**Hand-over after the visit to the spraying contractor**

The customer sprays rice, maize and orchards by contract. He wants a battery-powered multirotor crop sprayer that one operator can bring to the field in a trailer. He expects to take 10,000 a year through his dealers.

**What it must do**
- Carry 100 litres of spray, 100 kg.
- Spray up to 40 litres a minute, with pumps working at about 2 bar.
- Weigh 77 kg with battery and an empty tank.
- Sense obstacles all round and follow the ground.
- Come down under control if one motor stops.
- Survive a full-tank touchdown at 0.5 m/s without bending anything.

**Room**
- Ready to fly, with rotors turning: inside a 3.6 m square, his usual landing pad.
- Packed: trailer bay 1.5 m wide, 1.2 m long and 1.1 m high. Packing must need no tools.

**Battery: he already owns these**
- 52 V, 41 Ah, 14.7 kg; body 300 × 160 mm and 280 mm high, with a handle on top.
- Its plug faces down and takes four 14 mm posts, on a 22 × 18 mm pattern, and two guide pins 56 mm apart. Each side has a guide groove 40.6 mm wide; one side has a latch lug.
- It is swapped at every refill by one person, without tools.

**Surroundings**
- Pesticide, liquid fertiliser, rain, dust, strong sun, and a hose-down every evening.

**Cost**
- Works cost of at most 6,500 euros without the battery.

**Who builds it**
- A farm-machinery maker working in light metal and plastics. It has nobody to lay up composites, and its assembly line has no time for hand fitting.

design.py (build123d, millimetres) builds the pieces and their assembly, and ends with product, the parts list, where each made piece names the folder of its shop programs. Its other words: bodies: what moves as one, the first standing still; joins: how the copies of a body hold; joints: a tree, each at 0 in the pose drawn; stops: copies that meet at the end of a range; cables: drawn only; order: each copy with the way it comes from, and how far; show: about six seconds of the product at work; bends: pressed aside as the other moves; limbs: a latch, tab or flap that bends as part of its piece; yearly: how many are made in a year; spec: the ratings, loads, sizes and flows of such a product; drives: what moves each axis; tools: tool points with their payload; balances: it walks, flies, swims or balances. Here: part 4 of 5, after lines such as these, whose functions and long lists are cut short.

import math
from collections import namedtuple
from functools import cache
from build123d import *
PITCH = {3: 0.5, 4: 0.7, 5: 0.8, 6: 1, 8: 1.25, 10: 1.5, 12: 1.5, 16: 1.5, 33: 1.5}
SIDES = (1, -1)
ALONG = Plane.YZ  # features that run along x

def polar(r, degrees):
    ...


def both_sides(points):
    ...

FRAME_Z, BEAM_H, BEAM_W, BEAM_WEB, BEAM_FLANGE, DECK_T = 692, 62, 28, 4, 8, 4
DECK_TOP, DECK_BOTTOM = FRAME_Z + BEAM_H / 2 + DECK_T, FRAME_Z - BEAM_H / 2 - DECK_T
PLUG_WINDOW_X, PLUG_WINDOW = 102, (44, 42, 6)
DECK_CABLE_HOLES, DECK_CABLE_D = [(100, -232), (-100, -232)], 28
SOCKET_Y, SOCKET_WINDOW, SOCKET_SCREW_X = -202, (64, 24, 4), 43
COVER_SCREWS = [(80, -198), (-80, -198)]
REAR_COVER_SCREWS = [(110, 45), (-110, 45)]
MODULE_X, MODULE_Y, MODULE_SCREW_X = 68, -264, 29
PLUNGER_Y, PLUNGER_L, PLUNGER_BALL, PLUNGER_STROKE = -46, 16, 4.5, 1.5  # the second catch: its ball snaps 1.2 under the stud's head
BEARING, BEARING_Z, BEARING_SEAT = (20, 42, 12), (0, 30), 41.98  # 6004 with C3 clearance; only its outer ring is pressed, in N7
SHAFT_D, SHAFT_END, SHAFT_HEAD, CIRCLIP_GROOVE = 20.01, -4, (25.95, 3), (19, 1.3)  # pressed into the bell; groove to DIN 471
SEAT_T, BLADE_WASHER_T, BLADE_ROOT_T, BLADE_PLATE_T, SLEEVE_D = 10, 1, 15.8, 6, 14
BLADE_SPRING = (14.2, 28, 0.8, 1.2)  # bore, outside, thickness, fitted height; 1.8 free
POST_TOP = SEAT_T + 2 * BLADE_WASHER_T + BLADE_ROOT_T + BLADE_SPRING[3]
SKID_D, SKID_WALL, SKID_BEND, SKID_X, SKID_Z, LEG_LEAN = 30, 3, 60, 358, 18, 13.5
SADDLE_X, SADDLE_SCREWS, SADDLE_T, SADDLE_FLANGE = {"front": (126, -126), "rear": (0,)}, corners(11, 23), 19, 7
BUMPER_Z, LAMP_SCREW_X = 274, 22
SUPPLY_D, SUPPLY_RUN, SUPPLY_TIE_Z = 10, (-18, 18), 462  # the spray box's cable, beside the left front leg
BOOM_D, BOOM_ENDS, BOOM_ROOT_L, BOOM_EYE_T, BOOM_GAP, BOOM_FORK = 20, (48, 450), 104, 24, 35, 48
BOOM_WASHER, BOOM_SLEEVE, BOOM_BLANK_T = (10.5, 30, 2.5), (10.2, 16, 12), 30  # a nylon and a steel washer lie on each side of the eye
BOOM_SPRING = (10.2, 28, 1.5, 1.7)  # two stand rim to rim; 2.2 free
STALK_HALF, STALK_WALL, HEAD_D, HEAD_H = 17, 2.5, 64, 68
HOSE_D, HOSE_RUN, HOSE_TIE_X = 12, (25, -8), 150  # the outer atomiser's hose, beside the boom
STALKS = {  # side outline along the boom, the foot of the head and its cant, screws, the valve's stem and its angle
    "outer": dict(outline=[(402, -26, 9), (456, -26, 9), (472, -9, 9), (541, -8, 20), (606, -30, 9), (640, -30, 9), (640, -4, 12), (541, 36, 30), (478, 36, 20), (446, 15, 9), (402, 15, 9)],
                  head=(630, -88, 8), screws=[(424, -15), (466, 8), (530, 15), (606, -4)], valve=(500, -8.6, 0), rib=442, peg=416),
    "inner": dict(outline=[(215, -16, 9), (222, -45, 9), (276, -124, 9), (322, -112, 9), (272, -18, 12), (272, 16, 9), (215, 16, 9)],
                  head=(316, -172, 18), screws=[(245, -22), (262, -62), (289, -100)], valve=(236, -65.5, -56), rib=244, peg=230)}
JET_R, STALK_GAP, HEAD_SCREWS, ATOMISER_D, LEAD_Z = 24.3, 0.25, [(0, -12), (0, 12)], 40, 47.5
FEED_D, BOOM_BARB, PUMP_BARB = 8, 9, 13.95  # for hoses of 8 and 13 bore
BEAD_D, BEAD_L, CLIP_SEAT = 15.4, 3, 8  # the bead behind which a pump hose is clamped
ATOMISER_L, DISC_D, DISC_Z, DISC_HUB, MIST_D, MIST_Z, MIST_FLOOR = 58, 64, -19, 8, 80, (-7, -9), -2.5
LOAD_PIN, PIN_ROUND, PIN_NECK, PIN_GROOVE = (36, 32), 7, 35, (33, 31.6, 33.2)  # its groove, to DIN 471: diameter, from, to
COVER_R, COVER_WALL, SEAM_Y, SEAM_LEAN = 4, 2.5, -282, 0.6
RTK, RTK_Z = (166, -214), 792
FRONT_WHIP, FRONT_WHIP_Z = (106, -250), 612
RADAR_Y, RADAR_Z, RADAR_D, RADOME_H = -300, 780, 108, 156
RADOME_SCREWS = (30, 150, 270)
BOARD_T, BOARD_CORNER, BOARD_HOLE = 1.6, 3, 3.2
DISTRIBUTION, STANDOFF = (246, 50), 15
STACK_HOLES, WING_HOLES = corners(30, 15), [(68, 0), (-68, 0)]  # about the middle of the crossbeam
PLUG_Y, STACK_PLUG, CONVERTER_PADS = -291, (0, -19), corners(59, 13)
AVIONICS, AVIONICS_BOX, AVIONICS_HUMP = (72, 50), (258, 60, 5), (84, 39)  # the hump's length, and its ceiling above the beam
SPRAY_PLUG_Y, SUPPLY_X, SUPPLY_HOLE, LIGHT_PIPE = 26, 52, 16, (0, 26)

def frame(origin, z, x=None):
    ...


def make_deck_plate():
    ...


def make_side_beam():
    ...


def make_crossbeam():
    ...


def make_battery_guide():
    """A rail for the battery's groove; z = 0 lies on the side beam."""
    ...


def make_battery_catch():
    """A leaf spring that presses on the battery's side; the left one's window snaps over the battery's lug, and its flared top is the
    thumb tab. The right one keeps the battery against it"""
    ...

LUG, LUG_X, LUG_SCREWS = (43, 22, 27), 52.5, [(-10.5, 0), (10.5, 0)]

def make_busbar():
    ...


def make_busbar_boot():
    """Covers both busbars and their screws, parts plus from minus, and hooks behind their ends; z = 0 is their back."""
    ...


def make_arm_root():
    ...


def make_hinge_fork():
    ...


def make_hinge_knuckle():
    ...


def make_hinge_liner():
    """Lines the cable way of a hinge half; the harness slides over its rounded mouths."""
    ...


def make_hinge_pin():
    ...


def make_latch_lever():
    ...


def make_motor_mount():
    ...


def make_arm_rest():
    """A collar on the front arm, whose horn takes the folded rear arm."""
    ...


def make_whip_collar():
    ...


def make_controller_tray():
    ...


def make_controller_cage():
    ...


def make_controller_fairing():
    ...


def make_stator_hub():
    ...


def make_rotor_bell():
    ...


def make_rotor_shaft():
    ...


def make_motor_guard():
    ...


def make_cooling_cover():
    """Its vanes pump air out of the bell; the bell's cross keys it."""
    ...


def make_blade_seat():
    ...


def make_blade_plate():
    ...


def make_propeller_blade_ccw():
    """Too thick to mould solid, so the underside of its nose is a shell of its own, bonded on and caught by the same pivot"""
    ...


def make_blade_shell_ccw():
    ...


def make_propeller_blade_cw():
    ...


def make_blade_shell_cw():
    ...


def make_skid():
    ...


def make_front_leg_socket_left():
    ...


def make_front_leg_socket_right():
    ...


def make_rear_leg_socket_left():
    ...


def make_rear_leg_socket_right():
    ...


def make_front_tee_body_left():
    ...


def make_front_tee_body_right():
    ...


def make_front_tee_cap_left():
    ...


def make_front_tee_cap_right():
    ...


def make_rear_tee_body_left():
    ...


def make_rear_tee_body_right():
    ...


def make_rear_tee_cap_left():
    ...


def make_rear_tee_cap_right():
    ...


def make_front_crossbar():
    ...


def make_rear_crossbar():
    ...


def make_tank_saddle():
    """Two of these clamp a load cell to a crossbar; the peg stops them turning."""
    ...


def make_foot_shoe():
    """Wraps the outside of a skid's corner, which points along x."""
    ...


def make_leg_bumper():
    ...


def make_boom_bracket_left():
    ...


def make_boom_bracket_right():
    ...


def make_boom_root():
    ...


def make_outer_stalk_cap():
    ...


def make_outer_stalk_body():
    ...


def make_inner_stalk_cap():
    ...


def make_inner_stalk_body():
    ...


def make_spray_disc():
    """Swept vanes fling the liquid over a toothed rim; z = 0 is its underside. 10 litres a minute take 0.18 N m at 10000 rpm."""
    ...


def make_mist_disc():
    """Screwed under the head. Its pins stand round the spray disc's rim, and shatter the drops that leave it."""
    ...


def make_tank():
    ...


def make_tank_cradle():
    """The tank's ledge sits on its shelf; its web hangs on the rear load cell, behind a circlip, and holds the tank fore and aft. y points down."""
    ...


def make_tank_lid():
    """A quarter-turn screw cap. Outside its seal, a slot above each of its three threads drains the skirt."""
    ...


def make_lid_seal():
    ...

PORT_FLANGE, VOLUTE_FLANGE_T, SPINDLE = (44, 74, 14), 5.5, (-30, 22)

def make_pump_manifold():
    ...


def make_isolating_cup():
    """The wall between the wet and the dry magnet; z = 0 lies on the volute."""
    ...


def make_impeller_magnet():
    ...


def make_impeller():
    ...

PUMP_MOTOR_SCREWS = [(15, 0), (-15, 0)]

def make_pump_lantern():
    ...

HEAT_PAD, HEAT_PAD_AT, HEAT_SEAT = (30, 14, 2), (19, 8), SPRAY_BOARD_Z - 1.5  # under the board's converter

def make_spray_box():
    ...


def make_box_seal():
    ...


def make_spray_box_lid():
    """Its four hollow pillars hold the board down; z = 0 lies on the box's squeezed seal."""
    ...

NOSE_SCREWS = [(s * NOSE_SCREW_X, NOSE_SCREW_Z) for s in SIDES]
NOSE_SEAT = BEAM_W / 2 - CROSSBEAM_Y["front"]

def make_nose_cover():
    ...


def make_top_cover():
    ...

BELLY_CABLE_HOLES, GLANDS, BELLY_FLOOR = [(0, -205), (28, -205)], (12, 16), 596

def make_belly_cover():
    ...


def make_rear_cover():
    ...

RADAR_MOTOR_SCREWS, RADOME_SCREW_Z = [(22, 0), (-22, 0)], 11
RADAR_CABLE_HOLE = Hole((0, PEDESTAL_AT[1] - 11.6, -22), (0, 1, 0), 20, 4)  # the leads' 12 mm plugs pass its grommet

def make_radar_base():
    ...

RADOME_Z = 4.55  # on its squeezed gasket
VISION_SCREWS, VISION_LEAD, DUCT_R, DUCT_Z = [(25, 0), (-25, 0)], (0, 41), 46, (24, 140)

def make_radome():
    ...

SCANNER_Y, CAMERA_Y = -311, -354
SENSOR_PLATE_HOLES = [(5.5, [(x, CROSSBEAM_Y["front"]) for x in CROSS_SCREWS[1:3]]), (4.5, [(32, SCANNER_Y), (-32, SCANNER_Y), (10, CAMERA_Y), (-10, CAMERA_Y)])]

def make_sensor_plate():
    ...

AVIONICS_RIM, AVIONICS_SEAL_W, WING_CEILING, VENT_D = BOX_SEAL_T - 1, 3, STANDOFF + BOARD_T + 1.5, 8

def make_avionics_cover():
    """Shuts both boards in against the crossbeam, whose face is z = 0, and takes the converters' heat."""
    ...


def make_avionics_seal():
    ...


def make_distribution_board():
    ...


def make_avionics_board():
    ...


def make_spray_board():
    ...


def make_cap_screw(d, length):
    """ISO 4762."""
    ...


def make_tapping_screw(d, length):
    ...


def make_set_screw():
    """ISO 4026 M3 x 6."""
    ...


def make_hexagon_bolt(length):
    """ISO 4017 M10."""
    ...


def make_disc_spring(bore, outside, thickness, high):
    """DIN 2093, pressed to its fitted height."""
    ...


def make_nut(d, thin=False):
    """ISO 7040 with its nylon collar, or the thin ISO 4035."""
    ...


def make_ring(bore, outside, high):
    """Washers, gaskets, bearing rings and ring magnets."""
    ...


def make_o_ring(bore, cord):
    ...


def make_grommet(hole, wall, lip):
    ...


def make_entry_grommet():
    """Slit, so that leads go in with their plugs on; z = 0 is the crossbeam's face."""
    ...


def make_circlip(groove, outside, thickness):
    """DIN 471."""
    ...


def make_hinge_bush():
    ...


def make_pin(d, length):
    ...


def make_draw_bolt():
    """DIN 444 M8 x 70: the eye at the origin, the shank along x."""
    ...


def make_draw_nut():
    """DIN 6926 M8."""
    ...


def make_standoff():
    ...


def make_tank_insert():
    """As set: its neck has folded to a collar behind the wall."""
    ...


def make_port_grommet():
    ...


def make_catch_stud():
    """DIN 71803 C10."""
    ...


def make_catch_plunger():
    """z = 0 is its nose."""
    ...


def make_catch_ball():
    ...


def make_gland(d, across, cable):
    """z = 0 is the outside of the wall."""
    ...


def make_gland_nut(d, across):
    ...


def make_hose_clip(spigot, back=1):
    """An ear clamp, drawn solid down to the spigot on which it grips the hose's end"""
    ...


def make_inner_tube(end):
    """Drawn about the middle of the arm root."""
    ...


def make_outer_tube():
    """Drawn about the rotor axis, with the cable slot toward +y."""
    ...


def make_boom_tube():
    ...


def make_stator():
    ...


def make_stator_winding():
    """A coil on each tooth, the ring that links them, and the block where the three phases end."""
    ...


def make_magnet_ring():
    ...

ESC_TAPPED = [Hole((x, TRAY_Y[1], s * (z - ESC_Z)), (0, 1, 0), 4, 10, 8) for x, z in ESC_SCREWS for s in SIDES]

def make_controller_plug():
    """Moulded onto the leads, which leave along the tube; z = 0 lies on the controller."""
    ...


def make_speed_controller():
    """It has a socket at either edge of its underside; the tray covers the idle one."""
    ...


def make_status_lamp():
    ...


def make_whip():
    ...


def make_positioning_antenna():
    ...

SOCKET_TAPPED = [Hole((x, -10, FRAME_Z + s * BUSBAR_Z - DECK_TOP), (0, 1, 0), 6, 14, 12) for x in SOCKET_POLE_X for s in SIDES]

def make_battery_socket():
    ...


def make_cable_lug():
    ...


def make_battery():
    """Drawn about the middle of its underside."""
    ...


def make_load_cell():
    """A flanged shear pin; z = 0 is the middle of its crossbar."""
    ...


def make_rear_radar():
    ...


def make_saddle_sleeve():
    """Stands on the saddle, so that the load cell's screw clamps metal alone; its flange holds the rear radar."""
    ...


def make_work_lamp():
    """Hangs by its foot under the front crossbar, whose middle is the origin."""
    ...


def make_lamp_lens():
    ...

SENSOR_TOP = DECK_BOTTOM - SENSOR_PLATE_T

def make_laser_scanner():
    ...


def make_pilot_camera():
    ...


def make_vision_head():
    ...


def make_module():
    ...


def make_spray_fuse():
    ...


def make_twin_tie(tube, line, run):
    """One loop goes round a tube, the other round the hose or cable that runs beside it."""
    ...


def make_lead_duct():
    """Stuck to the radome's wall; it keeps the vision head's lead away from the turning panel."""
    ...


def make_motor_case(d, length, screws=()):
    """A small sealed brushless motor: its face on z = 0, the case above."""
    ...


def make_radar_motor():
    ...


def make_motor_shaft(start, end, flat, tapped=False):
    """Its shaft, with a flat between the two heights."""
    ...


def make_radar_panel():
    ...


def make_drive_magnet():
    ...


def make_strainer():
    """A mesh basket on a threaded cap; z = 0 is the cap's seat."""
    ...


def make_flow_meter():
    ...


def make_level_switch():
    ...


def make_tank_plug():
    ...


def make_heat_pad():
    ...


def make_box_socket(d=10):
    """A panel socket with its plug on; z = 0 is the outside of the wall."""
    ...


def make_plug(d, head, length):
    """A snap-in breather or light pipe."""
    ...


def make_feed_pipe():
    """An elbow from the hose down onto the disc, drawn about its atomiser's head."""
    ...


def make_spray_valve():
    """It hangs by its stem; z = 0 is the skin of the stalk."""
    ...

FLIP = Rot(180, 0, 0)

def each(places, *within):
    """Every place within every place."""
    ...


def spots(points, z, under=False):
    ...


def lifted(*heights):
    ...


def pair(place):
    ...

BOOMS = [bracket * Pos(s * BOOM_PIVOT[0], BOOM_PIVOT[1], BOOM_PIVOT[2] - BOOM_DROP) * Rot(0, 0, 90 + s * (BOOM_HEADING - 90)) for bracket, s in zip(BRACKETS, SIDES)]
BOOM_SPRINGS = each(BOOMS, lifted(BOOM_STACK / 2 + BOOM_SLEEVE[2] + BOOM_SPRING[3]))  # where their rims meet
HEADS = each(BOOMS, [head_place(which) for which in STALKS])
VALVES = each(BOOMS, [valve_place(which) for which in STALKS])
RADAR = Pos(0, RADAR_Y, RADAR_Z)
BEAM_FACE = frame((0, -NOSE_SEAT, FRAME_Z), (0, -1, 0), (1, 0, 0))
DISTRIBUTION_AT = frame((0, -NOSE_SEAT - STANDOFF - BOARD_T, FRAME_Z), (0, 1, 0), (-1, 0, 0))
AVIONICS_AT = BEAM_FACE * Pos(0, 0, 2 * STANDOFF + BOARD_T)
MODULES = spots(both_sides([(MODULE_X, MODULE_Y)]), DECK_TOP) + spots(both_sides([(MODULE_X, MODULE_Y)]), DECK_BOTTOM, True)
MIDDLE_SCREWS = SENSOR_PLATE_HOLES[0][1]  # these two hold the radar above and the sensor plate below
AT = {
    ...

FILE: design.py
    "Boom nut": each(BOOM_SPRINGS, lifted(BOOM_SPRING[3])),
    "Boom tube": BOOMS,
    "Hose tie": each(BOOMS, [ALONG.offset(HOSE_TIE_X).location]),
    "Outer stalk cap": BOOMS,
    "Outer stalk body": BOOMS,
    "Inner stalk cap": BOOMS,
    "Inner stalk body": BOOMS,
    "Stalk screw": each(BOOMS, [Plane.XZ.location], spots([p for stalk in STALKS.values() for p in stalk["screws"]], STALK_HALF)),
    "Spray valve": VALVES,
    "Feed pipe": HEADS,
    "Atomiser motor": each(HEADS, lifted(STALK_WALL - 0.23)),
    "Atomiser screw": each(HEADS, spots(HEAD_SCREWS, MIST_FLOOR, True)),
    "Atomiser shaft": HEADS,
    "Spray disc": each(HEADS, lifted(DISC_Z)),
    "Mist disc": HEADS,
    "Disc washer": each(HEADS, lifted(DISC_Z - 0.8)),
    "Disc screw": each(HEADS, spots([(0, 0)], DISC_Z - 0.8, True)),
    "Board standoff": each([BEAM_FACE], spots(STACK_HOLES + WING_HOLES, 0) + spots(STACK_HOLES, STANDOFF + BOARD_T)),
    "Distribution board": [DISTRIBUTION_AT],
    "Avionics board": [AVIONICS_AT],
    "Board screw": each([BEAM_FACE], spots(STACK_HOLES, 2 * (STANDOFF + BOARD_T))),
    "Entry grommet": each([BEAM_FACE], spots(both_sides([(PLUG_WINDOW_X, 0)]), 0)),

    "Converter pad": each([BEAM_FACE], spots(CONVERTER_PADS, WING_CEILING - HEAT_PAD[2] / 2)),
    "Avionics cover": [BEAM_FACE],
    "Avionics seal": [BEAM_FACE],
    "Avionics vent": [BEAM_FACE * Pos(0, 0, AVIONICS_HUMP[1] + COVER_WALL)],
    "Avionics washer": each([BEAM_FACE], spots(WING_HOLES, WING_CEILING + COVER_WALL)),
    "Avionics screw": each([BEAM_FACE], spots(WING_HOLES, WING_CEILING + COVER_WALL + 0.5)),
    "Radio module": MODULES[:1],
    "Positioning module": MODULES[1:2],
    "Vision computer": MODULES[2:3],
    "Inertial module": MODULES[3:],
    "Module screw": each(MODULES, spots([(s * MODULE_SCREW_X, 0) for s in SIDES], 2)),
    "Spray fuse": spots([(0, SOCKET_Y)], DECK_BOTTOM, True),
    "Fuse screw": spots(both_sides([(SOCKET_SCREW_X, SOCKET_Y)]), DECK_BOTTOM - 2, True),
    "Sensor plate": lifted(SENSOR_TOP),
    "Laser scanner": [Pos(0, SCANNER_Y, SENSOR_TOP)],
    "Pilot camera": [Pos(0, CAMERA_Y, SENSOR_TOP)],
    "Sensor screw": spots(SENSOR_PLATE_HOLES[1][1], DECK_BOTTOM),
    "Sensor plate screw": spots(MIDDLE_SCREWS, SENSOR_TOP, True),
    "Nose cover": [Pos()],
    "Nose screw": each([Plane.XZ.location], spots(NOSE_SCREWS, NOSE_SEAT + COVER_WALL)),
    "Top cover": [Pos()],
    "Rear cover": [Pos()],
    "Cover screw": spots(COVER_SCREWS + REAR_COVER_SCREWS, DECK_TOP + COVER_WALL),
    "Belly cover": [Pos()],
    "Belly screw": spots(COVER_SCREWS, DECK_BOTTOM - COVER_WALL, True),
    "Signal gland": spots(BELLY_CABLE_HOLES[:1], BELLY_FLOOR, True),
    "Signal gland nut": spots(BELLY_CABLE_HOLES[:1], BELLY_FLOOR + COVER_WALL),
    "Supply gland": spots(BELLY_CABLE_HOLES[1:], BELLY_FLOOR, True),
    "Supply gland nut": spots(BELLY_CABLE_HOLES[1:], BELLY_FLOOR + COVER_WALL),
    "Front antenna": pair(Pos(*FRONT_WHIP, FRONT_WHIP_Z)),
    "Front antenna nut": pair(Pos(*FRONT_WHIP, FRONT_WHIP_Z + COVER_WALL)),
    "Positioning antenna": pair(Pos(*RTK, RTK_Z)),
    "Positioning antenna nut": pair(Pos(*RTK, RTK_Z - COVER_WALL) * FLIP),
    "Radar base": [RADAR],
    "Radar grommet": [RADAR * frame(*RADAR_CABLE_HOLE[:2])],
    "Radar base screw": spots(MIDDLE_SCREWS, DECK_TOP + 4),
    "Radar motor": [RADAR * Pos(0, 0, 3)],
    "Radar motor shaft": [RADAR],
    "Radar motor screw": each([RADAR], spots(RADAR_MOTOR_SCREWS, 5)),
    "Radar panel": [RADAR * Pos(0, 0, 25)],
    "Radar set screw": [RADAR * frame((8.5, 0, 30), (1, 0, 0))],
    "Radome seal": [RADAR * Pos(0, 0, (3 + RADOME_Z) / 2)],
    "Radome": [RADAR * Pos(0, 0, RADOME_Z)],
    "Radome screw": [RADAR * frame((*polar(RADAR_D / 2 - 0.05, a), RADOME_SCREW_Z), (*polar(1, a), 0)) for a in RADOME_SCREWS],
    "Vision head": [RADAR * Pos(0, 0, RADOME_Z + RADOME_H)],
    "Vision screw": each([RADAR], spots(VISION_SCREWS, RADOME_Z + RADOME_H - COVER_WALL, True)),
    "Lead duct": [RADAR * Pos(0, 0, RADOME_Z)],
}
AT["Guide screw"] = each(AT["Battery guide"], spots([(0, 15), (0, -15)], 3))


def copies(piece, places):
    return [place * piece for place in places]


if __name__ == "__main__":
    assembly = Compound(children=[
        *copies(make_deck_plate(), AT["Deck plate"]),  # Deck plate
        *copies(make_grommet(DECK_CABLE_D, DECK_T, 1.5), AT["Deck grommet"]),  # Deck grommet
        *copies(make_side_beam(), AT["Side beam"]),  # Side beam
        *copies(make_crossbeam(), AT["Crossbeam"]),  # Crossbeam
        *copies(make_cap_screw(5, 12), AT["Lower deck screw"]),  # Lower deck screw
        *copies(make_cap_screw(5, 12), AT["Upper deck screw"]),  # Upper deck screw
        *copies(make_battery_guide(), AT["Battery guide"]),  # Battery guide
        *copies(make_cap_screw(4, 8), AT["Guide screw"]),  # Guide screw
        *copies(make_battery_catch(), AT["Battery catch"]),  # Battery catch
        *copies(make_battery(), AT["Battery"]),  # Battery
        *copies(make_battery_socket(), AT["Battery socket"]),  # Battery socket
        *copies(make_cap_screw(4, 10), AT["Socket screw"]),  # Socket screw
        *copies(make_busbar(), AT["Busbar"]),  # Busbar
        *copies(make_cable_lug(), AT["Cable lug"]),  # Cable lug
        *copies(make_cap_screw(6, 14), AT["Busbar screw"]),  # Busbar screw
        *copies(make_busbar_boot(), AT["Busbar boot"]),  # Busbar boot
        *copies(make_arm_root(), AT["Arm root"]),  # Arm root
        *copies(make_inner_tube("front"), AT["Front inner tube"]),  # Front inner tube
        *copies(make_inner_tube("rear"), AT["Rear inner tube"]),  # Rear inner tube
        *copies(make_cap_screw(8, 80), AT["Root bolt"]),  # Root bolt
        *copies(make_cap_screw(6, 20), AT["Root cross bolt"]),  # Root cross bolt
        *copies(make_whip_collar(), AT["Whip collar"]),  # Whip collar
        *copies(make_whip(), AT["Rear antenna"]),  # Rear antenna
        *copies(make_hinge_fork(), AT["Hinge fork"]),  # Hinge fork
        *copies(make_cap_screw(6, 12), AT["Fork bolt"]),  # Fork bolt
        *copies(make_hinge_liner(), AT["Hinge liner"]),  # Hinge liner
        *copies(make_pin(8, 25), AT["Latch sensor"]),  # Latch sensor
        *copies(make_nut(8, True), AT["Latch sensor nut"]),  # Latch sensor nut
        *copies(make_pin(8, 3), AT["Latch magnet"]),  # Latch magnet
        *copies(make_catch_stud(), AT["Catch stud"]),  # Catch stud
        *copies(make_catch_plunger(), AT["Catch plunger"]),  # Catch plunger
        *copies(make_catch_ball(), AT["Catch ball"]),  # Catch ball
        *copies(make_hinge_knuckle(), AT["Hinge knuckle"]),  # Hinge knuckle
        *copies(make_hinge_bush(), AT["Hinge bush"]),  # Hinge bush
        *copies(make_hinge_pin(), AT["Hinge pin"]),  # Hinge pin
        *copies(make_nut(10), AT["Hinge nut"]),  # Hinge nut
        *copies(make_latch_lever(), AT["Latch lever"]),  # Latch lever
        *copies(make_pin(8, 20), AT["Lever pin"]),  # Lever pin
        *copies(make_pin(8, 50), AT["Draw pin"]),  # Draw pin
        *copies(make_draw_bolt(), AT["Draw bolt"]),  # Draw bolt
        *copies(make_draw_nut(), AT["Draw nut"]),  # Draw nut
        *copies(make_outer_tube(), AT["Outer tube"]),  # Outer tube
        *copies(make_cap_screw(6, 20), AT["Knuckle bolt"]),  # Knuckle bolt
        *copies(make_arm_rest(), AT["Arm rest"]),  # Arm rest
        *copies(make_motor_mount(), AT["Motor mount"]),  # Motor mount
        *copies(make_cap_screw(6, 70), AT["Mount bolt"]),  # Mount bolt
        *copies(make_nut(6), AT["Mount nut"]),  # Mount nut
        *copies(make_controller_tray(), AT["Controller tray"]),  # Controller tray
        *copies(make_speed_controller(), AT["Speed controller"]),  # Speed controller
        *copies(make_controller_plug(), AT["Controller plug"]),  # Controller plug
        *copies(make_cap_screw(4, 10), AT["Controller screw"]),  # Controller screw
        *copies(make_status_lamp(), AT["Status lamp"]),  # Status lamp
        *copies(make_controller_cage(), AT["Controller cage"]),  # Controller cage
        *copies(make_tapping_screw(3.5, 16), AT["Cage screw"]),  # Cage screw
        *copies(make_controller_fairing(), AT["Controller fairing"]),  # Controller fairing
        *copies(make_cap_screw(4, 35), AT["Fairing screw"]),  # Fairing screw
        *copies(make_stator_hub(), AT["Stator hub"]),  # Stator hub
        *copies(make_stator(), AT["Stator"]),  # Stator
        *copies(make_stator_winding(), AT["Stator winding"]),  # Stator winding
        *copies(make_ring(27.2, *BEARING[1:]), AT["Bearing outer ring"]),  # Bearing outer ring
        *copies(make_ring(BEARING[0], 27, BEARING[2]), AT["Bearing inner ring"]),  # Bearing inner ring
        *copies(make_ring(BEARING[0] + 0.1, 25, BEARING_Z[1] - BEARING[2]), AT["Bearing spacer"]),  # Bearing spacer
        *copies(make_motor_guard(), AT["Motor guard"]),  # Motor guard
        *copies(make_cap_screw(3, 8), AT["Guard screw"]),  # Guard screw
        *copies(make_cap_screw(6, 16), AT["Motor screw"]),  # Motor screw
        *copies(make_rotor_bell(), AT["Rotor bell"]),  # Rotor bell
        *copies(make_magnet_ring(), AT["Magnet ring"]),  # Magnet ring
        *copies(make_rotor_shaft(), AT["Rotor shaft"]),  # Rotor shaft
        *copies(make_circlip(CIRCLIP_GROOVE[0], 23.2, 1.2), AT["Shaft circlip"]),  # Shaft circlip
        *copies(make_cooling_cover(), AT["Cooling cover"]),  # Cooling cover
        *copies(make_blade_seat(), AT["Blade seat"]),  # Blade seat
        *copies(make_ring(BLADE_SPRING[0], 30, BLADE_WASHER_T), AT["Blade washer"]),  # Blade washer
        *copies(make_ring(10.2, SLEEVE_D, POST_TOP - SEAT_T), AT["Blade sleeve"]),  # Blade sleeve
        *copies(make_disc_spring(*BLADE_SPRING), AT["Blade spring"]),  # Blade spring
        *copies(make_propeller_blade_ccw(), AT["Propeller blade CCW"]),  # Propeller blade CCW
        *copies(make_propeller_blade_cw(), AT["Propeller blade CW"]),  # Propeller blade CW
        *copies(make_blade_shell_ccw(), AT["Blade shell CCW"]),  # Blade shell CCW
        *copies(make_blade_shell_cw(), AT["Blade shell CW"]),  # Blade shell CW
        *copies(make_blade_plate(), AT["Blade plate"]),  # Blade plate
        *copies(make_cap_screw(6, 45), AT["Seat screw"]),  # Seat screw
        *copies(make_hexagon_bolt(35), AT["Blade bolt"]),  # Blade bolt
        *copies(make_skid(), AT["Skid"]),  # Skid
        *copies(make_foot_shoe(), AT["Foot shoe"]),  # Foot shoe
        *copies(make_leg_bumper(), AT["Leg bumper"]),  # Leg bumper
        *copies(make_twin_tie(SKID_D, SUPPLY_D, SUPPLY_RUN), AT["Cable tie"]),  # Cable tie
        *copies(make_front_leg_socket_left(), AT["Front leg socket left"]),  # Front leg socket left
        *copies(make_front_leg_socket_right(), AT["Front leg socket right"]),  # Front leg socket right
        *copies(make_rear_leg_socket_left(), AT["Rear leg socket left"]),  # Rear leg socket left
        *copies(make_rear_leg_socket_right(), AT["Rear leg socket right"]),  # Rear leg socket right
        *copies(make_cap_screw(6, 50), AT["Leg bolt"]),  # Leg bolt
        *copies(make_nut(6), AT["Leg nut"]),  # Leg nut
        *copies(make_front_crossbar(), AT["Front crossbar"]),  # Front crossbar
        *copies(make_rear_crossbar(), AT["Rear crossbar"]),  # Rear crossbar
        *copies(make_front_tee_body_left(), AT["Front tee body left"]),  # Front tee body left
        *copies(make_front_tee_body_right(), AT["Front tee body right"]),  # Front tee body right
        *copies(make_front_tee_cap_left(), AT["Front tee cap left"]),  # Front tee cap left
        *copies(make_front_tee_cap_right(), AT["Front tee cap right"]),  # Front tee cap right
        *copies(make_rear_tee_body_left(), AT["Rear tee body left"]),  # Rear tee body left
        *copies(make_rear_tee_body_right(), AT["Rear tee body right"]),  # Rear tee body right
        *copies(make_rear_tee_cap_left(), AT["Rear tee cap left"]),  # Rear tee cap left
        *copies(make_rear_tee_cap_right(), AT["Rear tee cap right"]),  # Rear tee cap right
        *copies(make_cap_screw(5, 20), AT["Tee screw"]),  # Tee screw
        *copies(make_cap_screw(5, 45), AT["Crossbar screw"]),  # Crossbar screw
        *copies(make_tank_saddle(), AT["Tank saddle"]),  # Tank saddle
        *copies(make_load_cell(), AT["Load cell"]),  # Load cell
        *copies(make_cap_screw(5, 35), AT["Saddle screw"]),  # Saddle screw
        *copies(make_rear_radar(), AT["Rear radar"]),  # Rear radar
        *copies(make_saddle_sleeve(), AT["Saddle sleeve"]),  # Saddle sleeve
        *copies(make_cap_screw(5, 50), AT["Rear saddle screw"]),  # Rear saddle screw
        *copies(make_work_lamp(), AT["Work lamp"]),  # Work lamp
        *copies(make_lamp_lens(), AT["Lamp lens"]),  # Lamp lens
        *copies(make_cap_screw(4, 40), AT["Lamp screw"]),  # Lamp screw
        *copies(make_tank(), AT["Tank"]),  # Tank
        *copies(make_tank_cradle(), AT["Tank cradle"]),  # Tank cradle
        *copies(make_circlip(PIN_GROOVE[0], 39.6, 1.5), AT["Cradle circlip"]),  # Cradle circlip
        *copies(make_tank_lid(), AT["Tank lid"]),  # Tank lid
        *copies(make_plug(12.1, 20, 8), AT["Breather"]),  # Breather
        *copies(make_tank_insert(), AT["Tank insert"]),  # Tank insert
        *copies(make_cap_screw(4, 16), AT["Tank screw"]),  # Tank screw
        *copies(make_port_grommet(), AT["Port grommet"]),  # Port grommet
        *copies(make_lid_seal(), AT["Lid seal"]),  # Lid seal
        *copies(make_pump_manifold(), AT["Pump manifold"]),  # Pump manifold
        *copies(make_strainer(), AT["Strainer"]),  # Strainer
        *copies(make_o_ring(55, 2), AT["Pump seal"]),  # Pump seal
        *copies(make_isolating_cup(), AT["Isolating cup"]),  # Isolating cup
        *copies(make_pin(5.97, SPINDLE[1] - SPINDLE[0]), AT["Pump spindle"]),  # Pump spindle
        *copies(make_ring(6.1, 11, 1), AT["Thrust washer"]),  # Thrust washer
        *copies(make_impeller(), AT["Impeller"]),  # Impeller
        *copies(make_impeller_magnet(), AT["Impeller magnet"]),  # Impeller magnet
        *copies(make_drive_magnet(), AT["Drive magnet"]),  # Drive magnet
        *copies(make_pump_lantern(), AT["Pump lantern"]),  # Pump lantern
        *copies(make_motor_case(54, 30, PUMP_MOTOR_SCREWS), AT["Pump motor"]),  # Pump motor
        *copies(make_motor_shaft(26.5, 69, (26, 32)), AT["Pump motor shaft"]),  # Pump motor shaft
        *copies(make_cap_screw(3, 8), AT["Pump motor screw"]),  # Pump motor screw
        *copies(make_cap_screw(4, 20), AT["Pump screw"]),  # Pump screw
        *copies(make_nut(4), AT["Pump nut"]),  # Pump nut
        *copies(make_flow_meter(), AT["Flow meter"]),  # Flow meter
        *copies(make_level_switch(), AT["Level switch"]),  # Level switch
        *copies(make_tank_plug(), AT["Tank plug"]),  # Tank plug
        *copies(make_spray_box(), AT["Spray box"]),  # Spray box
        *copies(make_box_seal(), AT["Box seal"]),  # Box seal
        *copies(make_heat_pad(), AT["Heat pad"]),  # Heat pad
        *copies(make_ring(3.2, 7, 0.5), AT["Box washer"]),  # Box washer
        *copies(make_hose_clip(PUMP_BARB, BEAD_L + 0.5), AT["Pump hose clip"]),  # Pump hose clip
        *copies(make_hose_clip(PUMP_BARB, BEAD_L + 0.5), AT["Meter inlet clip"]),  # Meter inlet clip
        *copies(make_hose_clip(BOOM_BARB), AT["Meter outlet clip"]),  # Meter outlet clip
        *copies(make_hose_clip(BOOM_BARB), AT["Valve hose clip"]),  # Valve hose clip
        *copies(make_hose_clip(BOOM_BARB), AT["Feed hose clip"]),  # Feed hose clip
        *copies(make_box_socket(), AT["Box socket"]),  # Box socket
        *copies(make_spray_board(), AT["Spray board"]),  # Spray board
        *copies(make_spray_box_lid(), AT["Spray box lid"]),  # Spray box lid
        *copies(make_plug(5.05, 9, 37), AT["Light pipe"]),  # Light pipe
        *copies(make_box_socket(SUPPLY_HOLE), AT["Supply socket"]),  # Supply socket
        *copies(make_tapping_screw(2.9, 13), AT["Box screw"]),  # Box screw
        *copies(make_boom_bracket_left(), AT["Boom bracket left"]),  # Boom bracket left
        *copies(make_boom_bracket_right(), AT["Boom bracket right"]),  # Boom bracket right
        *copies(make_boom_root(), AT["Boom root"]),  # Boom root
        *copies(make_ring(*BOOM_WASHER), AT["Boom washer"]),  # Boom washer
        *copies(make_ring(*BOOM_WASHER), AT["Boom pressure washer"]),  # Boom pressure washer
        *copies(make_ring(*BOOM_SLEEVE), AT["Boom sleeve"]),  # Boom sleeve
        *copies(make_hexagon_bolt(70), AT["Boom bolt"]),  # Boom bolt
        *copies(make_disc_spring(*BOOM_SPRING), AT["Boom spring"]),  # Boom spring
        *copies(make_nut(10), AT["Boom nut"]),  # Boom nut
        *copies(make_boom_tube(), AT["Boom tube"]),  # Boom tube
        *copies(make_twin_tie(BOOM_D, HOSE_D, HOSE_RUN), AT["Hose tie"]),  # Hose tie
        *copies(make_outer_stalk_cap(), AT["Outer stalk cap"]),  # Outer stalk cap
        *copies(make_outer_stalk_body(), AT["Outer stalk body"]),  # Outer stalk body
        *copies(make_inner_stalk_cap(), AT["Inner stalk cap"]),  # Inner stalk cap
        *copies(make_inner_stalk_body(), AT["Inner stalk body"]),  # Inner stalk body
        *copies(make_tapping_screw(3.5, 25), AT["Stalk screw"]),  # Stalk screw
        *copies(make_spray_valve(), AT["Spray valve"]),  # Spray valve
        *copies(make_feed_pipe(), AT["Feed pipe"]),  # Feed pipe
        *copies(make_motor_case(ATOMISER_D, ATOMISER_L, HEAD_SCREWS), AT["Atomiser motor"]),  # Atomiser motor
        *copies(make_cap_screw(3, 10), AT["Atomiser screw"]),  # Atomiser screw
        *copies(make_motor_shaft(DISC_Z + 0.2, ATOMISER_L + 2, (DISC_Z, DISC_Z + DISC_HUB), True), AT["Atomiser shaft"]),  # Atomiser shaft
        *copies(make_spray_disc(), AT["Spray disc"]),  # Spray disc
        *copies(make_mist_disc(), AT["Mist disc"]),  # Mist disc
        *copies(make_ring(3.2, 9, 0.8), AT["Disc washer"]),  # Disc washer
        *copies(make_cap_screw(3, 8), AT["Disc screw"]),  # Disc screw
        *copies(make_standoff(), AT["Board standoff"]),  # Board standoff
        *copies(make_distribution_board(), AT["Distribution board"]),  # Distribution board
        *copies(make_avionics_board(), AT["Avionics board"]),  # Avionics board
        *copies(make_cap_screw(3, 6), AT["Board screw"]),  # Board screw
        *copies(make_entry_grommet(), AT["Entry grommet"]),  # Entry grommet
        *copies(make_heat_pad(), AT["Converter pad"]),  # Converter pad
        *copies(make_avionics_cover(), AT["Avionics cover"]),  # Avionics cover
        *copies(make_avionics_seal(), AT["Avionics seal"]),  # Avionics seal
        *copies(make_plug(VENT_D, 13, 5.5), AT["Avionics vent"]),  # Avionics vent
        *copies(make_ring(3.2, 7, 0.5), AT["Avionics washer"]),  # Avionics washer
        *copies(make_cap_screw(3, 12), AT["Avionics screw"]),  # Avionics screw
        *copies(make_module(), AT["Radio module"]),  # Radio module
        *copies(make_module(), AT["Positioning module"]),  # Positioning module
        *copies(make_module(), AT["Vision computer"]),  # Vision computer
        *copies(make_module(), AT["Inertial module"]),  # Inertial module
        *copies(make_cap_screw(3, 5), AT["Module screw"]),  # Module screw
        *copies(make_spray_fuse(), AT["Spray fuse"]),  # Spray fuse
        *copies(make_cap_screw(4, 8), AT["Fuse screw"]),  # Fuse screw
        *copies(make_sensor_plate(), AT["Sensor plate"]),  # Sensor plate
        *copies(make_laser_scanner(), AT["Laser scanner"]),  # Laser scanner
        *copies(make_pilot_camera(), AT["Pilot camera"]),  # Pilot camera
        *copies(make_cap_screw(4, 10), AT["Sensor screw"]),  # Sensor screw
        *copies(make_cap_screw(5, 16), AT["Sensor plate screw"]),  # Sensor plate screw
        *copies(make_nose_cover(), AT["Nose cover"]),  # Nose cover
        *copies(make_cap_screw(4, 8), AT["Nose screw"]),  # Nose screw
        *copies(make_top_cover(), AT["Top cover"]),  # Top cover
        *copies(make_rear_cover(), AT["Rear cover"]),  # Rear cover
        *copies(make_cap_screw(4, 8), AT["Cover screw"]),  # Cover screw
        *copies(make_belly_cover(), AT["Belly cover"]),  # Belly cover
        *copies(make_cap_screw(4, 8), AT["Belly screw"]),  # Belly screw
        *copies(make_gland(12, 15, 4), AT["Signal gland"]),  # Signal gland
        *copies(make_gland_nut(12, 17), AT["Signal gland nut"]),  # Signal gland nut
        *copies(make_gland(16, 19, 10), AT["Supply gland"]),  # Supply gland
        *copies(make_gland_nut(16, 22), AT["Supply gland nut"]),  # Supply gland nut
        *copies(make_whip(), AT["Front antenna"]),  # Front antenna
        *copies(make_nut(6, True), AT["Front antenna nut"]),  # Front antenna nut
        *copies(make_positioning_antenna(), AT["Positioning antenna"]),  # Positioning antenna
        *copies(make_nut(10, True), AT["Positioning antenna nut"]),  # Positioning antenna nut
        *copies(make_radar_base(), AT["Radar base"]),  # Radar base
        *copies(make_grommet(RADAR_CABLE_HOLE.d, 2.7, 0.8), AT["Radar grommet"]),  # Radar grommet
        *copies(make_cap_screw(5, 16), AT["Radar base screw"]),  # Radar base screw
        *copies(make_radar_motor(), AT["Radar motor"]),  # Radar motor
        *copies(make_motor_shaft(4, 35, (25, 36)), AT["Radar motor shaft"]),  # Radar motor shaft
        *copies(make_cap_screw(3, 5), AT["Radar motor screw"]),  # Radar motor screw
        *copies(make_radar_panel(), AT["Radar panel"]),  # Radar panel
        *copies(make_set_screw(), AT["Radar set screw"]),  # Radar set screw
        *copies(make_o_ring(103, 2), AT["Radome seal"]),  # Radome seal
        *copies(make_radome(), AT["Radome"]),  # Radome
        *copies(make_cap_screw(3, 6), AT["Radome screw"]),  # Radome screw
        *copies(make_vision_head(), AT["Vision head"]),  # Vision head
        *copies(make_cap_screw(3, 8), AT["Vision screw"]),  # Vision screw
        *copies(make_lead_duct(), AT["Lead duct"]),  # Lead duct
    ])


# ======================================================================== the pieces
WROUGHT, SHEET, DIE_CAST, NYLON, WETTED = "aluminium 6061-T6", "aluminium 5052-H32", "aluminium A380", "PA6-GF30", "PP-GF30"
BLADE_NYLON = "PPA-GF30"  # stays strong when moist
ANODISED, PAINTED, BLACK, CARBON = "black anodised", "#2c2c30 paint", "#27272a plastic", "#333338 plastic"
GREY, PALE = "#9da2a4 plastic", "#a9afa6 plastic"
LIFT_STATOR = "frameless outrunner motor stator 155 x 16, 36 slots, 60 KV, 52 V, 14 N m"
PUMP_MOTOR = "sealed brushless pump motor 52 V 200 W, 0.2 N m, with driver"
ATOMISER_MOTOR = "sealed brushless atomiser motor 52 V 240 W, 0.2 N m, with driver"
RADAR_MOTOR = "brushless scanner motor 12 V 3 W, 0.03 N m, with driver, encoder and slip ring"
COUPLING = "magnetic coupling 0.6 N m: outer rotor 50 x 28 with D bore 6, canned inner ring 30 x 14 with D bore 13"
WHIP, WORK_LAMP = "whip antenna 2.4 and 5.8 GHz, M6 stud", "LED work lamp 12 V 18 W"
BALL_PLUNGER = "ball plunger M8 x 16, slot, stainless steel, 15 to 30 N"


def made(folder, material, finish, **more):
    return {"folder": folder, "material": material, "finish": finish, **more}


def standard(name):
    return {"bought": name, "material": "stainless steel A2, thread lock", "finish": "stainless steel"}


def unit(name, material, finish, grams, **more):
    return {"bought": name, "material": material, "finish": finish, "grams": grams, **more}


def thread(d, start, end, male=False):
    return {"male": male, "d": d, "pitch": PITCH[d], "from": list(start), "to": list(end)}


def tapped(holes):
    return [thread(hole.d, hole.at, Vector(hole.at) + Vector(hole.along) * hole.thread) for hole in holes]


WHIP_STUD = [thread(6, (0, 0, 0), (0, 0, 8), True)]
PIECES = {
    "Deck plate": made("deck_plate", WROUGHT, ANODISED),
    "Deck grommet": unit("rubber grommet for a 28 hole in 4 mm sheet", "rubber EPDM", "black rubber", 2),
    "Side beam": made("side_beam", WROUGHT, ANODISED),
    "Crossbeam": made("crossbeam", WROUGHT, ANODISED),
    "Lower deck screw": standard("ISO4762 M5x12"),
    "Upper deck screw": standard("ISO4762 M5x12"),
    "Battery guide": made("battery_guide", NYLON, BLACK),
    "Guide screw": standard("ISO4762 M4x8"),
    "Battery catch": made("battery_catch", "stainless spring steel 301", "stainless steel", flexible=True),
    "Battery": unit("lithium flight battery 52 V 41 Ah, with protection, thermistors, fuse and main switch", "PC", "#63675f plastic", 14700),
    "Battery socket": unit("floating battery connector 900 A (1800 A for 10 s), four 14 mm posts and two guide pins", "PBT-GF30", BLACK, 380, threads=tapped(SOCKET_TAPPED)),
    "Socket screw": standard("ISO4762 M4x10"),
    "Busbar": made("busbar", "copper", "tin"),
    "Cable lug": unit("insulated cable terminal for 4 x 10 mm2 and two taps, 450 A (900 A for 10 s), two M6", "copper", BLACK, 80,
                      threads=[thread(6, (x, y, 0), (x, y, -12)) for x, y in LUG_SCREWS]),
    "Busbar screw": standard("ISO4762 M6x14"),
    "Busbar boot": made("busbar_boot", "silicone", "black rubber"),
    "Arm root": made("arm_root", WROUGHT, ANODISED),
    "Front inner tube": unit("carbon fibre tube 50 x 45, 291 long, drilled", "carbon fibre", CARBON, 168),
    "Rear inner tube": unit("carbon fibre tube 50 x 45, 406 long, drilled", "carbon fibre", CARBON, 235),
    "Root bolt": standard("ISO4762 M8x80"),
    "Root cross bolt": standard("ISO4762 M6x20"),
    "Whip collar": made("whip_collar", NYLON, BLACK),
    "Rear antenna": unit(WHIP, "TPU", BLACK, 15, threads=WHIP_STUD),
    "Hinge fork": made("hinge_fork", WROUGHT, ANODISED),
    "Fork bolt": standard("ISO4762 M6x12"),
    "Hinge liner": made("hinge_liner", "PA6", BLACK),
    "Latch sensor": unit("Hall proximity switch M8 x 25, 12 V", "stainless steel", "stainless steel", 8, threads=[thread(8, (0, 0, 0), (0, 0, 25), True)]),
    "Latch sensor nut": standard("ISO4035 M8"),
    "Latch magnet": {"bought": "MAGNET 8x3"},
    "Catch stud": unit("ball stud DIN 71803 C10, M6", "stainless steel, thread lock", "stainless steel", 9, threads=[thread(6, (0, 0, 0), (0, 0, -12.5), True)]),
    "Catch plunger": unit(BALL_PLUNGER, "stainless steel, thread lock", "stainless steel", 4.5, threads=[thread(8, (0, 0, -PLUNGER_L), (0, 0, 0), True)]),
    "Catch ball": unit(BALL_PLUNGER, "hardened stainless steel", "stainless steel", 0.4),
    "Hinge knuckle": made("hinge_knuckle", WROUGHT, ANODISED),
    "Hinge bush": unit("flanged composite bush 12 x 14 x 12, flange 20", "mild steel strip with sintered bronze and PTFE lining", "tin-plated steel", 4.9),
    "Hinge pin": made("hinge_pin", "bolt steel 23MnB4", "zinc steel"),
    "Hinge nut": standard("ISO7040 M10"),
    "Latch lever": made("latch_lever", DIE_CAST, PAINTED),
    "Lever pin": unit("hardened dowel pin 8 m6 x 20, ISO 8734", "stainless steel 420", "stainless steel", 7.8),
    "Draw pin": unit("hardened dowel pin 8 m6 x 50, ISO 8734", "stainless steel 420", "stainless steel", 19.5),
    "Draw bolt": unit("eye bolt DIN 444 M8 x 70", "stainless steel", "stainless steel", 34, threads=[thread(8, (44, 0, 0), (70, 0, 0), True)]),
    "Draw nut": unit("flange lock nut M8 with nylon insert, DIN 6926", "stainless steel", "stainless steel", 8, threads=[thread(8, (0, 0, 0), (0, 0, 9.4))]),
    "Outer tube": unit("carbon fibre tube 50 x 45, 516 long, drilled and slotted", "carbon fibre", CARBON, 291),
    "Knuckle bolt": standard("ISO4762 M6x20"),
    "Arm rest": made("arm_rest", NYLON, BLACK),
    "Motor mount": made("motor_mount", WROUGHT, ANODISED),
    "Mount bolt": standard("ISO4762 M6x70"),
    "Mount nut": standard("ISO7040 M6"),
    "Controller tray": made("controller_tray", DIE_CAST, PAINTED),
    "Speed controller": unit("potted brushless speed controller 14S 63 V 200 A, sensorless, CAN", "aluminium", "dark grey paint", 270, threads=tapped(ESC_TAPPED)),
    "Controller plug": unit("sealed keyed right-angle plug, 2 poles 100 A (200 A for 10 s) and 6 signal pins", "PA6", BLACK, 22),
    "Controller screw": standard("ISO4762 M4x10"),
    "Status lamp": unit("LED navigation lamp 12 V 2 W", "PC", "#35d07a plastic", 12),
    "Controller cage": made("controller_cage", NYLON, BLACK),
    "Cage screw": standard("TAPPING 3.5x16"),
    "Controller fairing": made("controller_fairing", NYLON, BLACK),
    "Fairing screw": standard("ISO4762 M4x35"),
    "Stator hub": made("stator_hub", DIE_CAST, PAINTED),
    "Stator": unit(LIFT_STATOR, "electrical steel", "dark grey paint", 500),
    "Stator winding": unit(LIFT_STATOR, "copper", "copper", 290),
    "Bearing outer ring": {"bought": "BEARING 6004", "material": "bearing steel, sealed, C3 clearance"},
    "Bearing inner ring": {"bought": "BEARING 6004", "material": "bearing steel, sealed, C3 clearance"},
    "Bearing spacer": unit("ground spacer sleeve 20.1 x 25 x 18", "aluminium", "aluminium", 8.4),
    "Motor guard": made("motor_guard", NYLON, PALE),
    "Guard screw": standard("ISO4762 M3x8"),
    "Motor screw": standard("ISO4762 M6x16"),
    "Rotor bell": made("rotor_bell", WROUGHT, "aluminium"),
    "Magnet ring": unit("frameless outrunner motor rotor 168 x 30, steel ring with 42 magnets", "steel", "black paint", 500),
    "Rotor shaft": made("rotor_shaft", "stainless steel 420", "stainless steel"),
    "Shaft circlip": unit("shaft circlip DIN 471 20 x 1.2, groove 19 x 1.3", "stainless spring steel", "stainless steel", 1.3, flexible=True),
    "Cooling cover": made("cooling_cover", NYLON, PALE),
    "Blade seat": made("blade_seat", WROUGHT, ANODISED),
    "Blade washer": unit("PTFE-faced steel thrust washer 14.2 x 30 x 1", "stainless steel with PTFE lining", "stainless steel", 3.8),
    "Blade sleeve": unit("ground spacer sleeve 10.2 x 14 x 19", "stainless steel", "stainless steel", 10.8),
    "Blade spring": unit("stainless disc spring 28 x 14.2 x 0.8, 740 N, sizes to DIN 2093 C", "stainless spring steel", "stainless steel", 2.9),
    "Propeller blade CCW": made("propeller_blade_ccw", BLADE_NYLON, CARBON),
    "Propeller blade CW": made("propeller_blade_cw", BLADE_NYLON, CARBON),
    "Blade shell CCW": made("blade_shell_ccw", BLADE_NYLON, CARBON),
    "Blade shell CW": made("blade_shell_cw", BLADE_NYLON, CARBON),
    "Blade plate": made("blade_plate", WROUGHT, ANODISED),
    "Seat screw": standard("ISO4762 M6x45"),
    "Blade bolt": standard("ISO4017 M10x35"),
    "Skid": made("skid", WROUGHT, PAINTED),
    "Foot shoe": made("foot_shoe", "rubber EPDM", "dark grey rubber"),
    "Leg bumper": made("leg_bumper", "rubber EPDM", "black rubber"),
    "Cable tie": unit("double-loop cable tie, 9 wide", "PA6", BLACK, 3, flexible=True),
    "Front leg socket left": made("front_leg_socket_left", WROUGHT, ANODISED),
    "Front leg socket right": made("front_leg_socket_right", WROUGHT, ANODISED),
    "Rear leg socket left": made("rear_leg_socket_left", WROUGHT, ANODISED),
    "Rear leg socket right": made("rear_leg_socket_right", WROUGHT, ANODISED),
    "Leg bolt": standard("ISO4762 M6x50"),
    "Leg nut": standard("ISO7040 M6"),
    "Front crossbar": made("front_crossbar", WROUGHT, ANODISED),
    "Rear crossbar": made("rear_crossbar", "aluminium 7075-T6", ANODISED),  # it bears three quarters of the tank at mid-span
    "Front tee body left": made("front_tee_body_left", DIE_CAST, PAINTED),
    "Front tee body right": made("front_tee_body_right", DIE_CAST, PAINTED),
    "Front tee cap left": made("front_tee_cap_left", DIE_CAST, PAINTED),
    "Front tee cap right": made("front_tee_cap_right", DIE_CAST, PAINTED),
    "Rear tee body left": made("rear_tee_body_left", DIE_CAST, PAINTED),
    "Rear tee body right": made("rear_tee_body_right", DIE_CAST, PAINTED),
    "Rear tee cap left": made("rear_tee_cap_left", DIE_CAST, PAINTED),
    "Rear tee cap right": made("rear_tee_cap_right", DIE_CAST, PAINTED),
    "Tee screw": standard("ISO4762 M5x20"),
    "Crossbar screw": standard("ISO4762 M5x45"),
    "Tank saddle": made("tank_saddle", DIE_CAST, PAINTED),

    "Load cell": unit("flanged shear-pin load cell 200 kg", "aluminium", "dark grey paint", 120, threads=[thread(5, (x, y, SADDLE_T), (x, y, 28)) for x, y in SADDLE_SCREWS]),
    "Saddle screw": standard("ISO4762 M5x35"),
    "Rear radar": unit("rear radar 24 GHz, 12 V 18 W", "ASA", GREY, 210),
    "Saddle sleeve": unit("flanged compression limiter for M5, 5.3 x 8 x 15, flange 11 x 1", "stainless steel", "stainless steel", 3.9),
    "Rear saddle screw": standard("ISO4762 M5x50"),
    "Work lamp": unit(WORK_LAMP, "aluminium", PAINTED, 140, threads=[thread(4, (s * LAMP_SCREW_X, 0, -15), (s * LAMP_SCREW_X, 0, -28)) for s in SIDES]),
    "Lamp lens": unit(WORK_LAMP, "PC", "#d8dcb4 plastic", 3),
    "Lamp screw": standard("ISO4762 M4x40"),
    "Tank": made("tank", "HDPE", "#d3d9b8 plastic"),
    "Tank cradle": made("tank_cradle", SHEET, ANODISED),
    "Cradle circlip": unit("shaft circlip DIN 471 35 x 1.5, groove 33 x 1.6", "stainless spring steel", "stainless steel", 4, flexible=True),
    "Tank lid": made("tank_lid", "PP", BLACK),
    "Breather": unit("snap-in tank breather valve, 12 mm", "PP", BLACK, 3),
    "Tank insert": unit("closed-end blind rivet nut M4, knurled, with a seal under its head, grip 3 to 5", "stainless steel", "stainless steel", 3, set=True, threads=[thread(4, (0, 0, -3.5), (0, 0, -12.5))]),
    "Tank screw": standard("ISO4762 M4x16"),
    "Port grommet": unit("top-hat tank grommet for a 33 hole and a 28 pipe", "rubber FKM", "black rubber", 5.5),
    "Lid seal": made("lid_seal", "foam", "black foam"),
    "Pump manifold": made("pump_manifold", WETTED, BLACK),
    "Strainer": unit("suction strainer 50 mesh with sealed cap M33 x 1.5", "PP", BLACK, 35, threads=[thread(33, (0, 0, 0), (0, 0, 10), True)]),
    "Pump seal": {"bought": "ORING 55x2", "material": "rubber FKM"},
    "Isolating cup": made("isolating_cup", WETTED, BLACK),
    "Pump spindle": unit("ground pump shaft 6 e7 x 52", "stainless steel 316", "stainless steel", 11.5),
    "Thrust washer": unit("carbon thrust washer 6.1 x 11 x 1", "carbon graphite", BLACK, 0.12),
    "Impeller": made("impeller", "PPS-GF40", BLACK),
    "Impeller magnet": unit(COUPLING, "samarium-cobalt magnet in a stainless steel can", "stainless steel", 64),
    "Drive magnet": unit(COUPLING, "steel", "zinc steel", 130),
    "Pump lantern": made("pump_lantern", WETTED, BLACK),
    "Pump motor": unit(PUMP_MOTOR, "aluminium", PAINTED, 210, threads=[thread(3, (x, y, 0), (x, y, 7)) for x, y in PUMP_MOTOR_SCREWS]),
    "Pump motor shaft": unit(PUMP_MOTOR, "stainless steel", "stainless steel", 9),
    "Pump motor screw": standard("ISO4762 M3x8"),
    "Pump screw": standard("ISO4762 M4x20"),
    "Pump nut": standard("ISO10511 M4"),
    "Flow meter": unit("two-channel electromagnetic flow meter 20 L/min a channel, 12 V", "PP", BLACK, 190),
    "Level switch": unit("capacitive tank-empty sensor 12 V", "PP", BLACK, 6),
    "Tank plug": unit("sealed threaded connector pair, 4 poles, 2 A", "PA6", BLACK, 45),
    "Spray box": made("spray_box", DIE_CAST, PAINTED),
    "Box seal": made("box_seal", "foam", "black foam"),
    "Heat pad": unit("tacky thermal gap pad 30 x 14 x 2, 3 W/mK", "silicone", "grey rubber", 1.5),
    "Box washer": {"bought": "NYLON M3"},
    "Pump hose clip": unit("stepless ear clamp 15.3 to 18.5", "stainless steel", "stainless steel", 4.5),
    "Meter inlet clip": unit("stepless ear clamp 15.3 to 18.5", "stainless steel", "stainless steel", 4.5),
    "Meter outlet clip": unit("stepless ear clamp 12 to 14.5", "stainless steel", "stainless steel", 3),
    "Valve hose clip": unit("stepless ear clamp 12 to 14.5", "stainless steel", "stainless steel", 3),
    "Feed hose clip": unit("stepless ear clamp 12 to 14.5", "stainless steel", "stainless steel", 3),
    "Box socket": unit("sealed snap-in panel socket with plug, 12 poles, 10 A, in five keyings, one for each pinout", "PA6", BLACK, 8),
    "Spray board": made("spray_board", "FR4", "green plastic"),
    "Spray box lid": made("spray_box_lid", "ASA", BLACK),
    "Light pipe": unit("snap-in light pipe 5 mm", "PC", "#35d07a plastic", 0.9),
    "Supply socket": unit("sealed snap-in panel socket with plug, 2 poles, 60 A", "PA6", BLACK, 22),
    "Box screw": standard("TAPPING 2.9x13"),
    "Boom bracket left": made("boom_bracket_left", WROUGHT, ANODISED),
    "Boom bracket right": made("boom_bracket_right", WROUGHT, ANODISED),
    "Boom root": made("boom_root", WROUGHT, ANODISED),
    "Boom washer": unit("large nylon washer DIN 9021 M10, 10.5 x 30 x 2.5", "PA6", BLACK, 1.8),
    "Boom pressure washer": unit("large washer DIN 9021 M10, 10.5 x 30 x 2.5", "stainless steel", "stainless steel", 12),
    "Boom sleeve": unit("ground spacer sleeve 10.2 x 16 x 12", "stainless steel", "stainless steel", 11),
    "Boom bolt": standard("ISO4017 M10x70"),
    "Boom spring": unit("stainless disc spring 28 x 10.2 x 1.5, 2.2 free, 2500 N", "stainless spring steel", "stainless steel", 6.3),
    "Boom nut": standard("ISO7040 M10"),
    "Boom tube": unit("carbon fibre tube 20 x 17, 402 long, drilled", "carbon fibre", CARBON, 54),
    "Hose tie": unit("double-loop hose tie, 9 wide", "PA6", BLACK, 3, flexible=True),
    "Outer stalk cap": made("outer_stalk_cap", NYLON, BLACK),
    "Outer stalk body": made("outer_stalk_body", NYLON, BLACK),
    "Inner stalk cap": made("inner_stalk_cap", NYLON, BLACK),
    "Inner stalk body": made("inner_stalk_body", NYLON, BLACK),
    "Stalk screw": standard("TAPPING 3.5x25"),
    "Spray valve": unit("solenoid spray valve 12 V 5 W, shut without power, barbs for 8 mm hose", "PP", BLACK, 45),
    "Feed pipe": unit("hose elbow 8 x 6", "stainless steel 316", "stainless steel", 9),
    "Atomiser motor": unit(ATOMISER_MOTOR, "aluminium", PAINTED, 245, threads=[thread(3, (x, y, 0), (x, y, 7)) for x, y in HEAD_SCREWS]),
    "Atomiser screw": standard("ISO4762 M3x10"),
    "Atomiser shaft": unit(ATOMISER_MOTOR, "stainless steel", "stainless steel", 17, threads=[thread(3, (0, 0, DISC_Z + 0.2), (0, 0, DISC_Z + 9.2))]),
    "Spray disc": made("spray_disc", WETTED, BLACK),
    "Mist disc": made("mist_disc", WETTED, BLACK),
    "Disc washer": unit("large washer ISO 7093 M3", "stainless steel", "stainless steel", 0.3),
    "Disc screw": standard("ISO4762 M3x8"),
    "Board standoff": unit("male-female hexagon standoff M3 x 15 + 6, 5.5 across flats", "stainless steel", "stainless steel", 3, threads=[thread(3, (0, 0, 0), (0, 0, -6), True), thread(3, (0, 0, STANDOFF), (0, 0, STANDOFF - 8))]),
    "Distribution board": made("distribution_board", "FR4", "green plastic"),
    "Avionics board": made("avionics_board", "FR4", "green plastic"),
    "Board screw": standard("ISO4762 M3x6"),
    "Entry grommet": unit("split cable entry grommet for a 44 x 42 window, six 4 mm leads, IP67", "rubber EPDM", "black rubber", 15),
    "Converter pad": unit("tacky thermal gap pad 30 x 14 x 2, 3 W/mK", "silicone", "grey rubber", 1.5),
    "Avionics cover": made("avionics_cover", DIE_CAST, PAINTED),
    "Avionics seal": made("avionics_seal", "foam", "black foam"),
    "Avionics vent": unit("snap-in membrane vent 8 mm, IP67", "PA6", BLACK, 0.7),
    "Avionics washer": {"bought": "NYLON M3"},
    "Avionics screw": standard("ISO4762 M3x12"),
    "Radio module": unit("sealed radio link module 2.4 and 5.8 GHz, Ethernet and CAN, 12 V 8 W", "aluminium", "aluminium", 40),
    "Positioning module": unit("sealed two-antenna RTK receiver module 12 V 2 W", "aluminium", "aluminium", 40),
    "Vision computer": unit("sealed vision processor module with four Ethernet ports and CAN, 12 V 8 W", "aluminium", "aluminium", 45),
    "Inertial module": unit("sealed inertial module, two sensors on a damped carrier, compass and barometer, CAN, 12 V 2 W", "aluminium", "aluminium", 45),
    "Module screw": standard("ISO4762 M3x5"),
    "Spray fuse": unit("sealed two-pole fuse box with a bolt-down fuse 70 V 60 A", "PBT-GF30", BLACK, 60),
    "Fuse screw": standard("ISO4762 M4x8"),
    "Sensor plate": made("sensor_plate", SHEET, ANODISED),
    "Laser scanner": unit("sealed lidar 272 x 60 degrees, Ethernet, 12 V 8 W", "aluminium", GREY, 270, threads=[thread(4, (s * 32, 0, 0), (s * 32, 0, -9)) for s in SIDES]),
    "Pilot camera": unit("sealed pilot camera, Ethernet, 12 V 3 W", "PC", BLACK, 60, threads=[thread(4, (s * 10, 0, 0), (s * 10, 0, -9)) for s in SIDES]),
    "Sensor screw": standard("ISO4762 M4x10"),
    "Sensor plate screw": standard("ISO4762 M5x16"),
    "Nose cover": made("nose_cover", "ASA", GREY),
    "Nose screw": standard("ISO4762 M4x8"),
    "Top cover": made("top_cover", "ASA", GREY),
    "Rear cover": made("rear_cover", "ASA", GREY),
    "Cover screw": standard("ISO4762 M4x8"),
    "Belly cover": made("belly_cover", "ASA", GREY),
    "Belly screw": standard("ISO4762 M4x8"),
    "Signal gland": unit("cable gland M12 x 1.5, nylon, IP68", "PA6", BLACK, 3.5, threads=[thread(12, (0, 0, 0), (0, 0, -8), True)]),
    "Signal gland nut": unit("gland locknut M12 x 1.5, nylon", "PA6", BLACK, 0.7, threads=[thread(12, (0, 0, 0), (0, 0, 5))]),
    "Supply gland": unit("cable gland M16 x 1.5, nylon, IP68", "PA6", BLACK, 6.5, threads=[thread(16, (0, 0, 0), (0, 0, -8), True)]),
    "Supply gland nut": unit("gland locknut M16 x 1.5, nylon", "PA6", BLACK, 1.3, threads=[thread(16, (0, 0, 0), (0, 0, 5))]),
    "Front antenna": unit(WHIP, "TPU", BLACK, 15, threads=WHIP_STUD),
    "Front antenna nut": standard("ISO4035 M6"),
    "Positioning antenna": unit("helical RTK antenna, M10 stud", "ASA", GREY, 30, threads=[thread(10, (0, 0, 0), (0, 0, -10), True)]),
    "Positioning antenna nut": standard("ISO4035 M10"),
    "Radar base": made("radar_base", DIE_CAST, "grey paint"),
    "Radar grommet": unit("rubber grommet for a 20 hole in a 2.7 mm wall", "rubber EPDM", "black rubber", 1),
    "Radar base screw": standard("ISO4762 M5x16"),
    "Radar motor": unit(RADAR_MOTOR, "aluminium", PAINTED, 55),
    "Radar motor shaft": unit(RADAR_MOTOR, "stainless steel", "stainless steel", 7),
    "Radar motor screw": standard("ISO4762 M3x5"),
    "Radar panel": unit("phased-array radar panel 24 GHz, 12 V 23 W", "aluminium", "green plastic", 160, threads=[thread(3, (10, 0, 5), (3, 0, 5))]),
    "Radar set screw": standard("ISO4026 M3x6"),
    "Radome seal": {"bought": "ORING 103x2", "material": "rubber EPDM"},
    "Radome": made("radome", "ASA", "#787f86 plastic"),
    "Radome screw": standard("ISO4762 M3x6"),
    "Vision head": unit("all-round vision module, four cameras, Ethernet, 12 V 6 W", "ASA", "#787f86 plastic", 120, threads=[thread(3, (x, y, 0), (x, y, 8)) for x, y in VISION_SCREWS]),
    "Vision screw": standard("ISO4762 M3x8"),
    "Lead duct": unit("self-adhesive slit cable duct 8 x 8, 116 long", "PVC", GREY, 7),
}


# ======================================================================== what moves
def every(*pieces):
    return share(0, 1, *pieces)
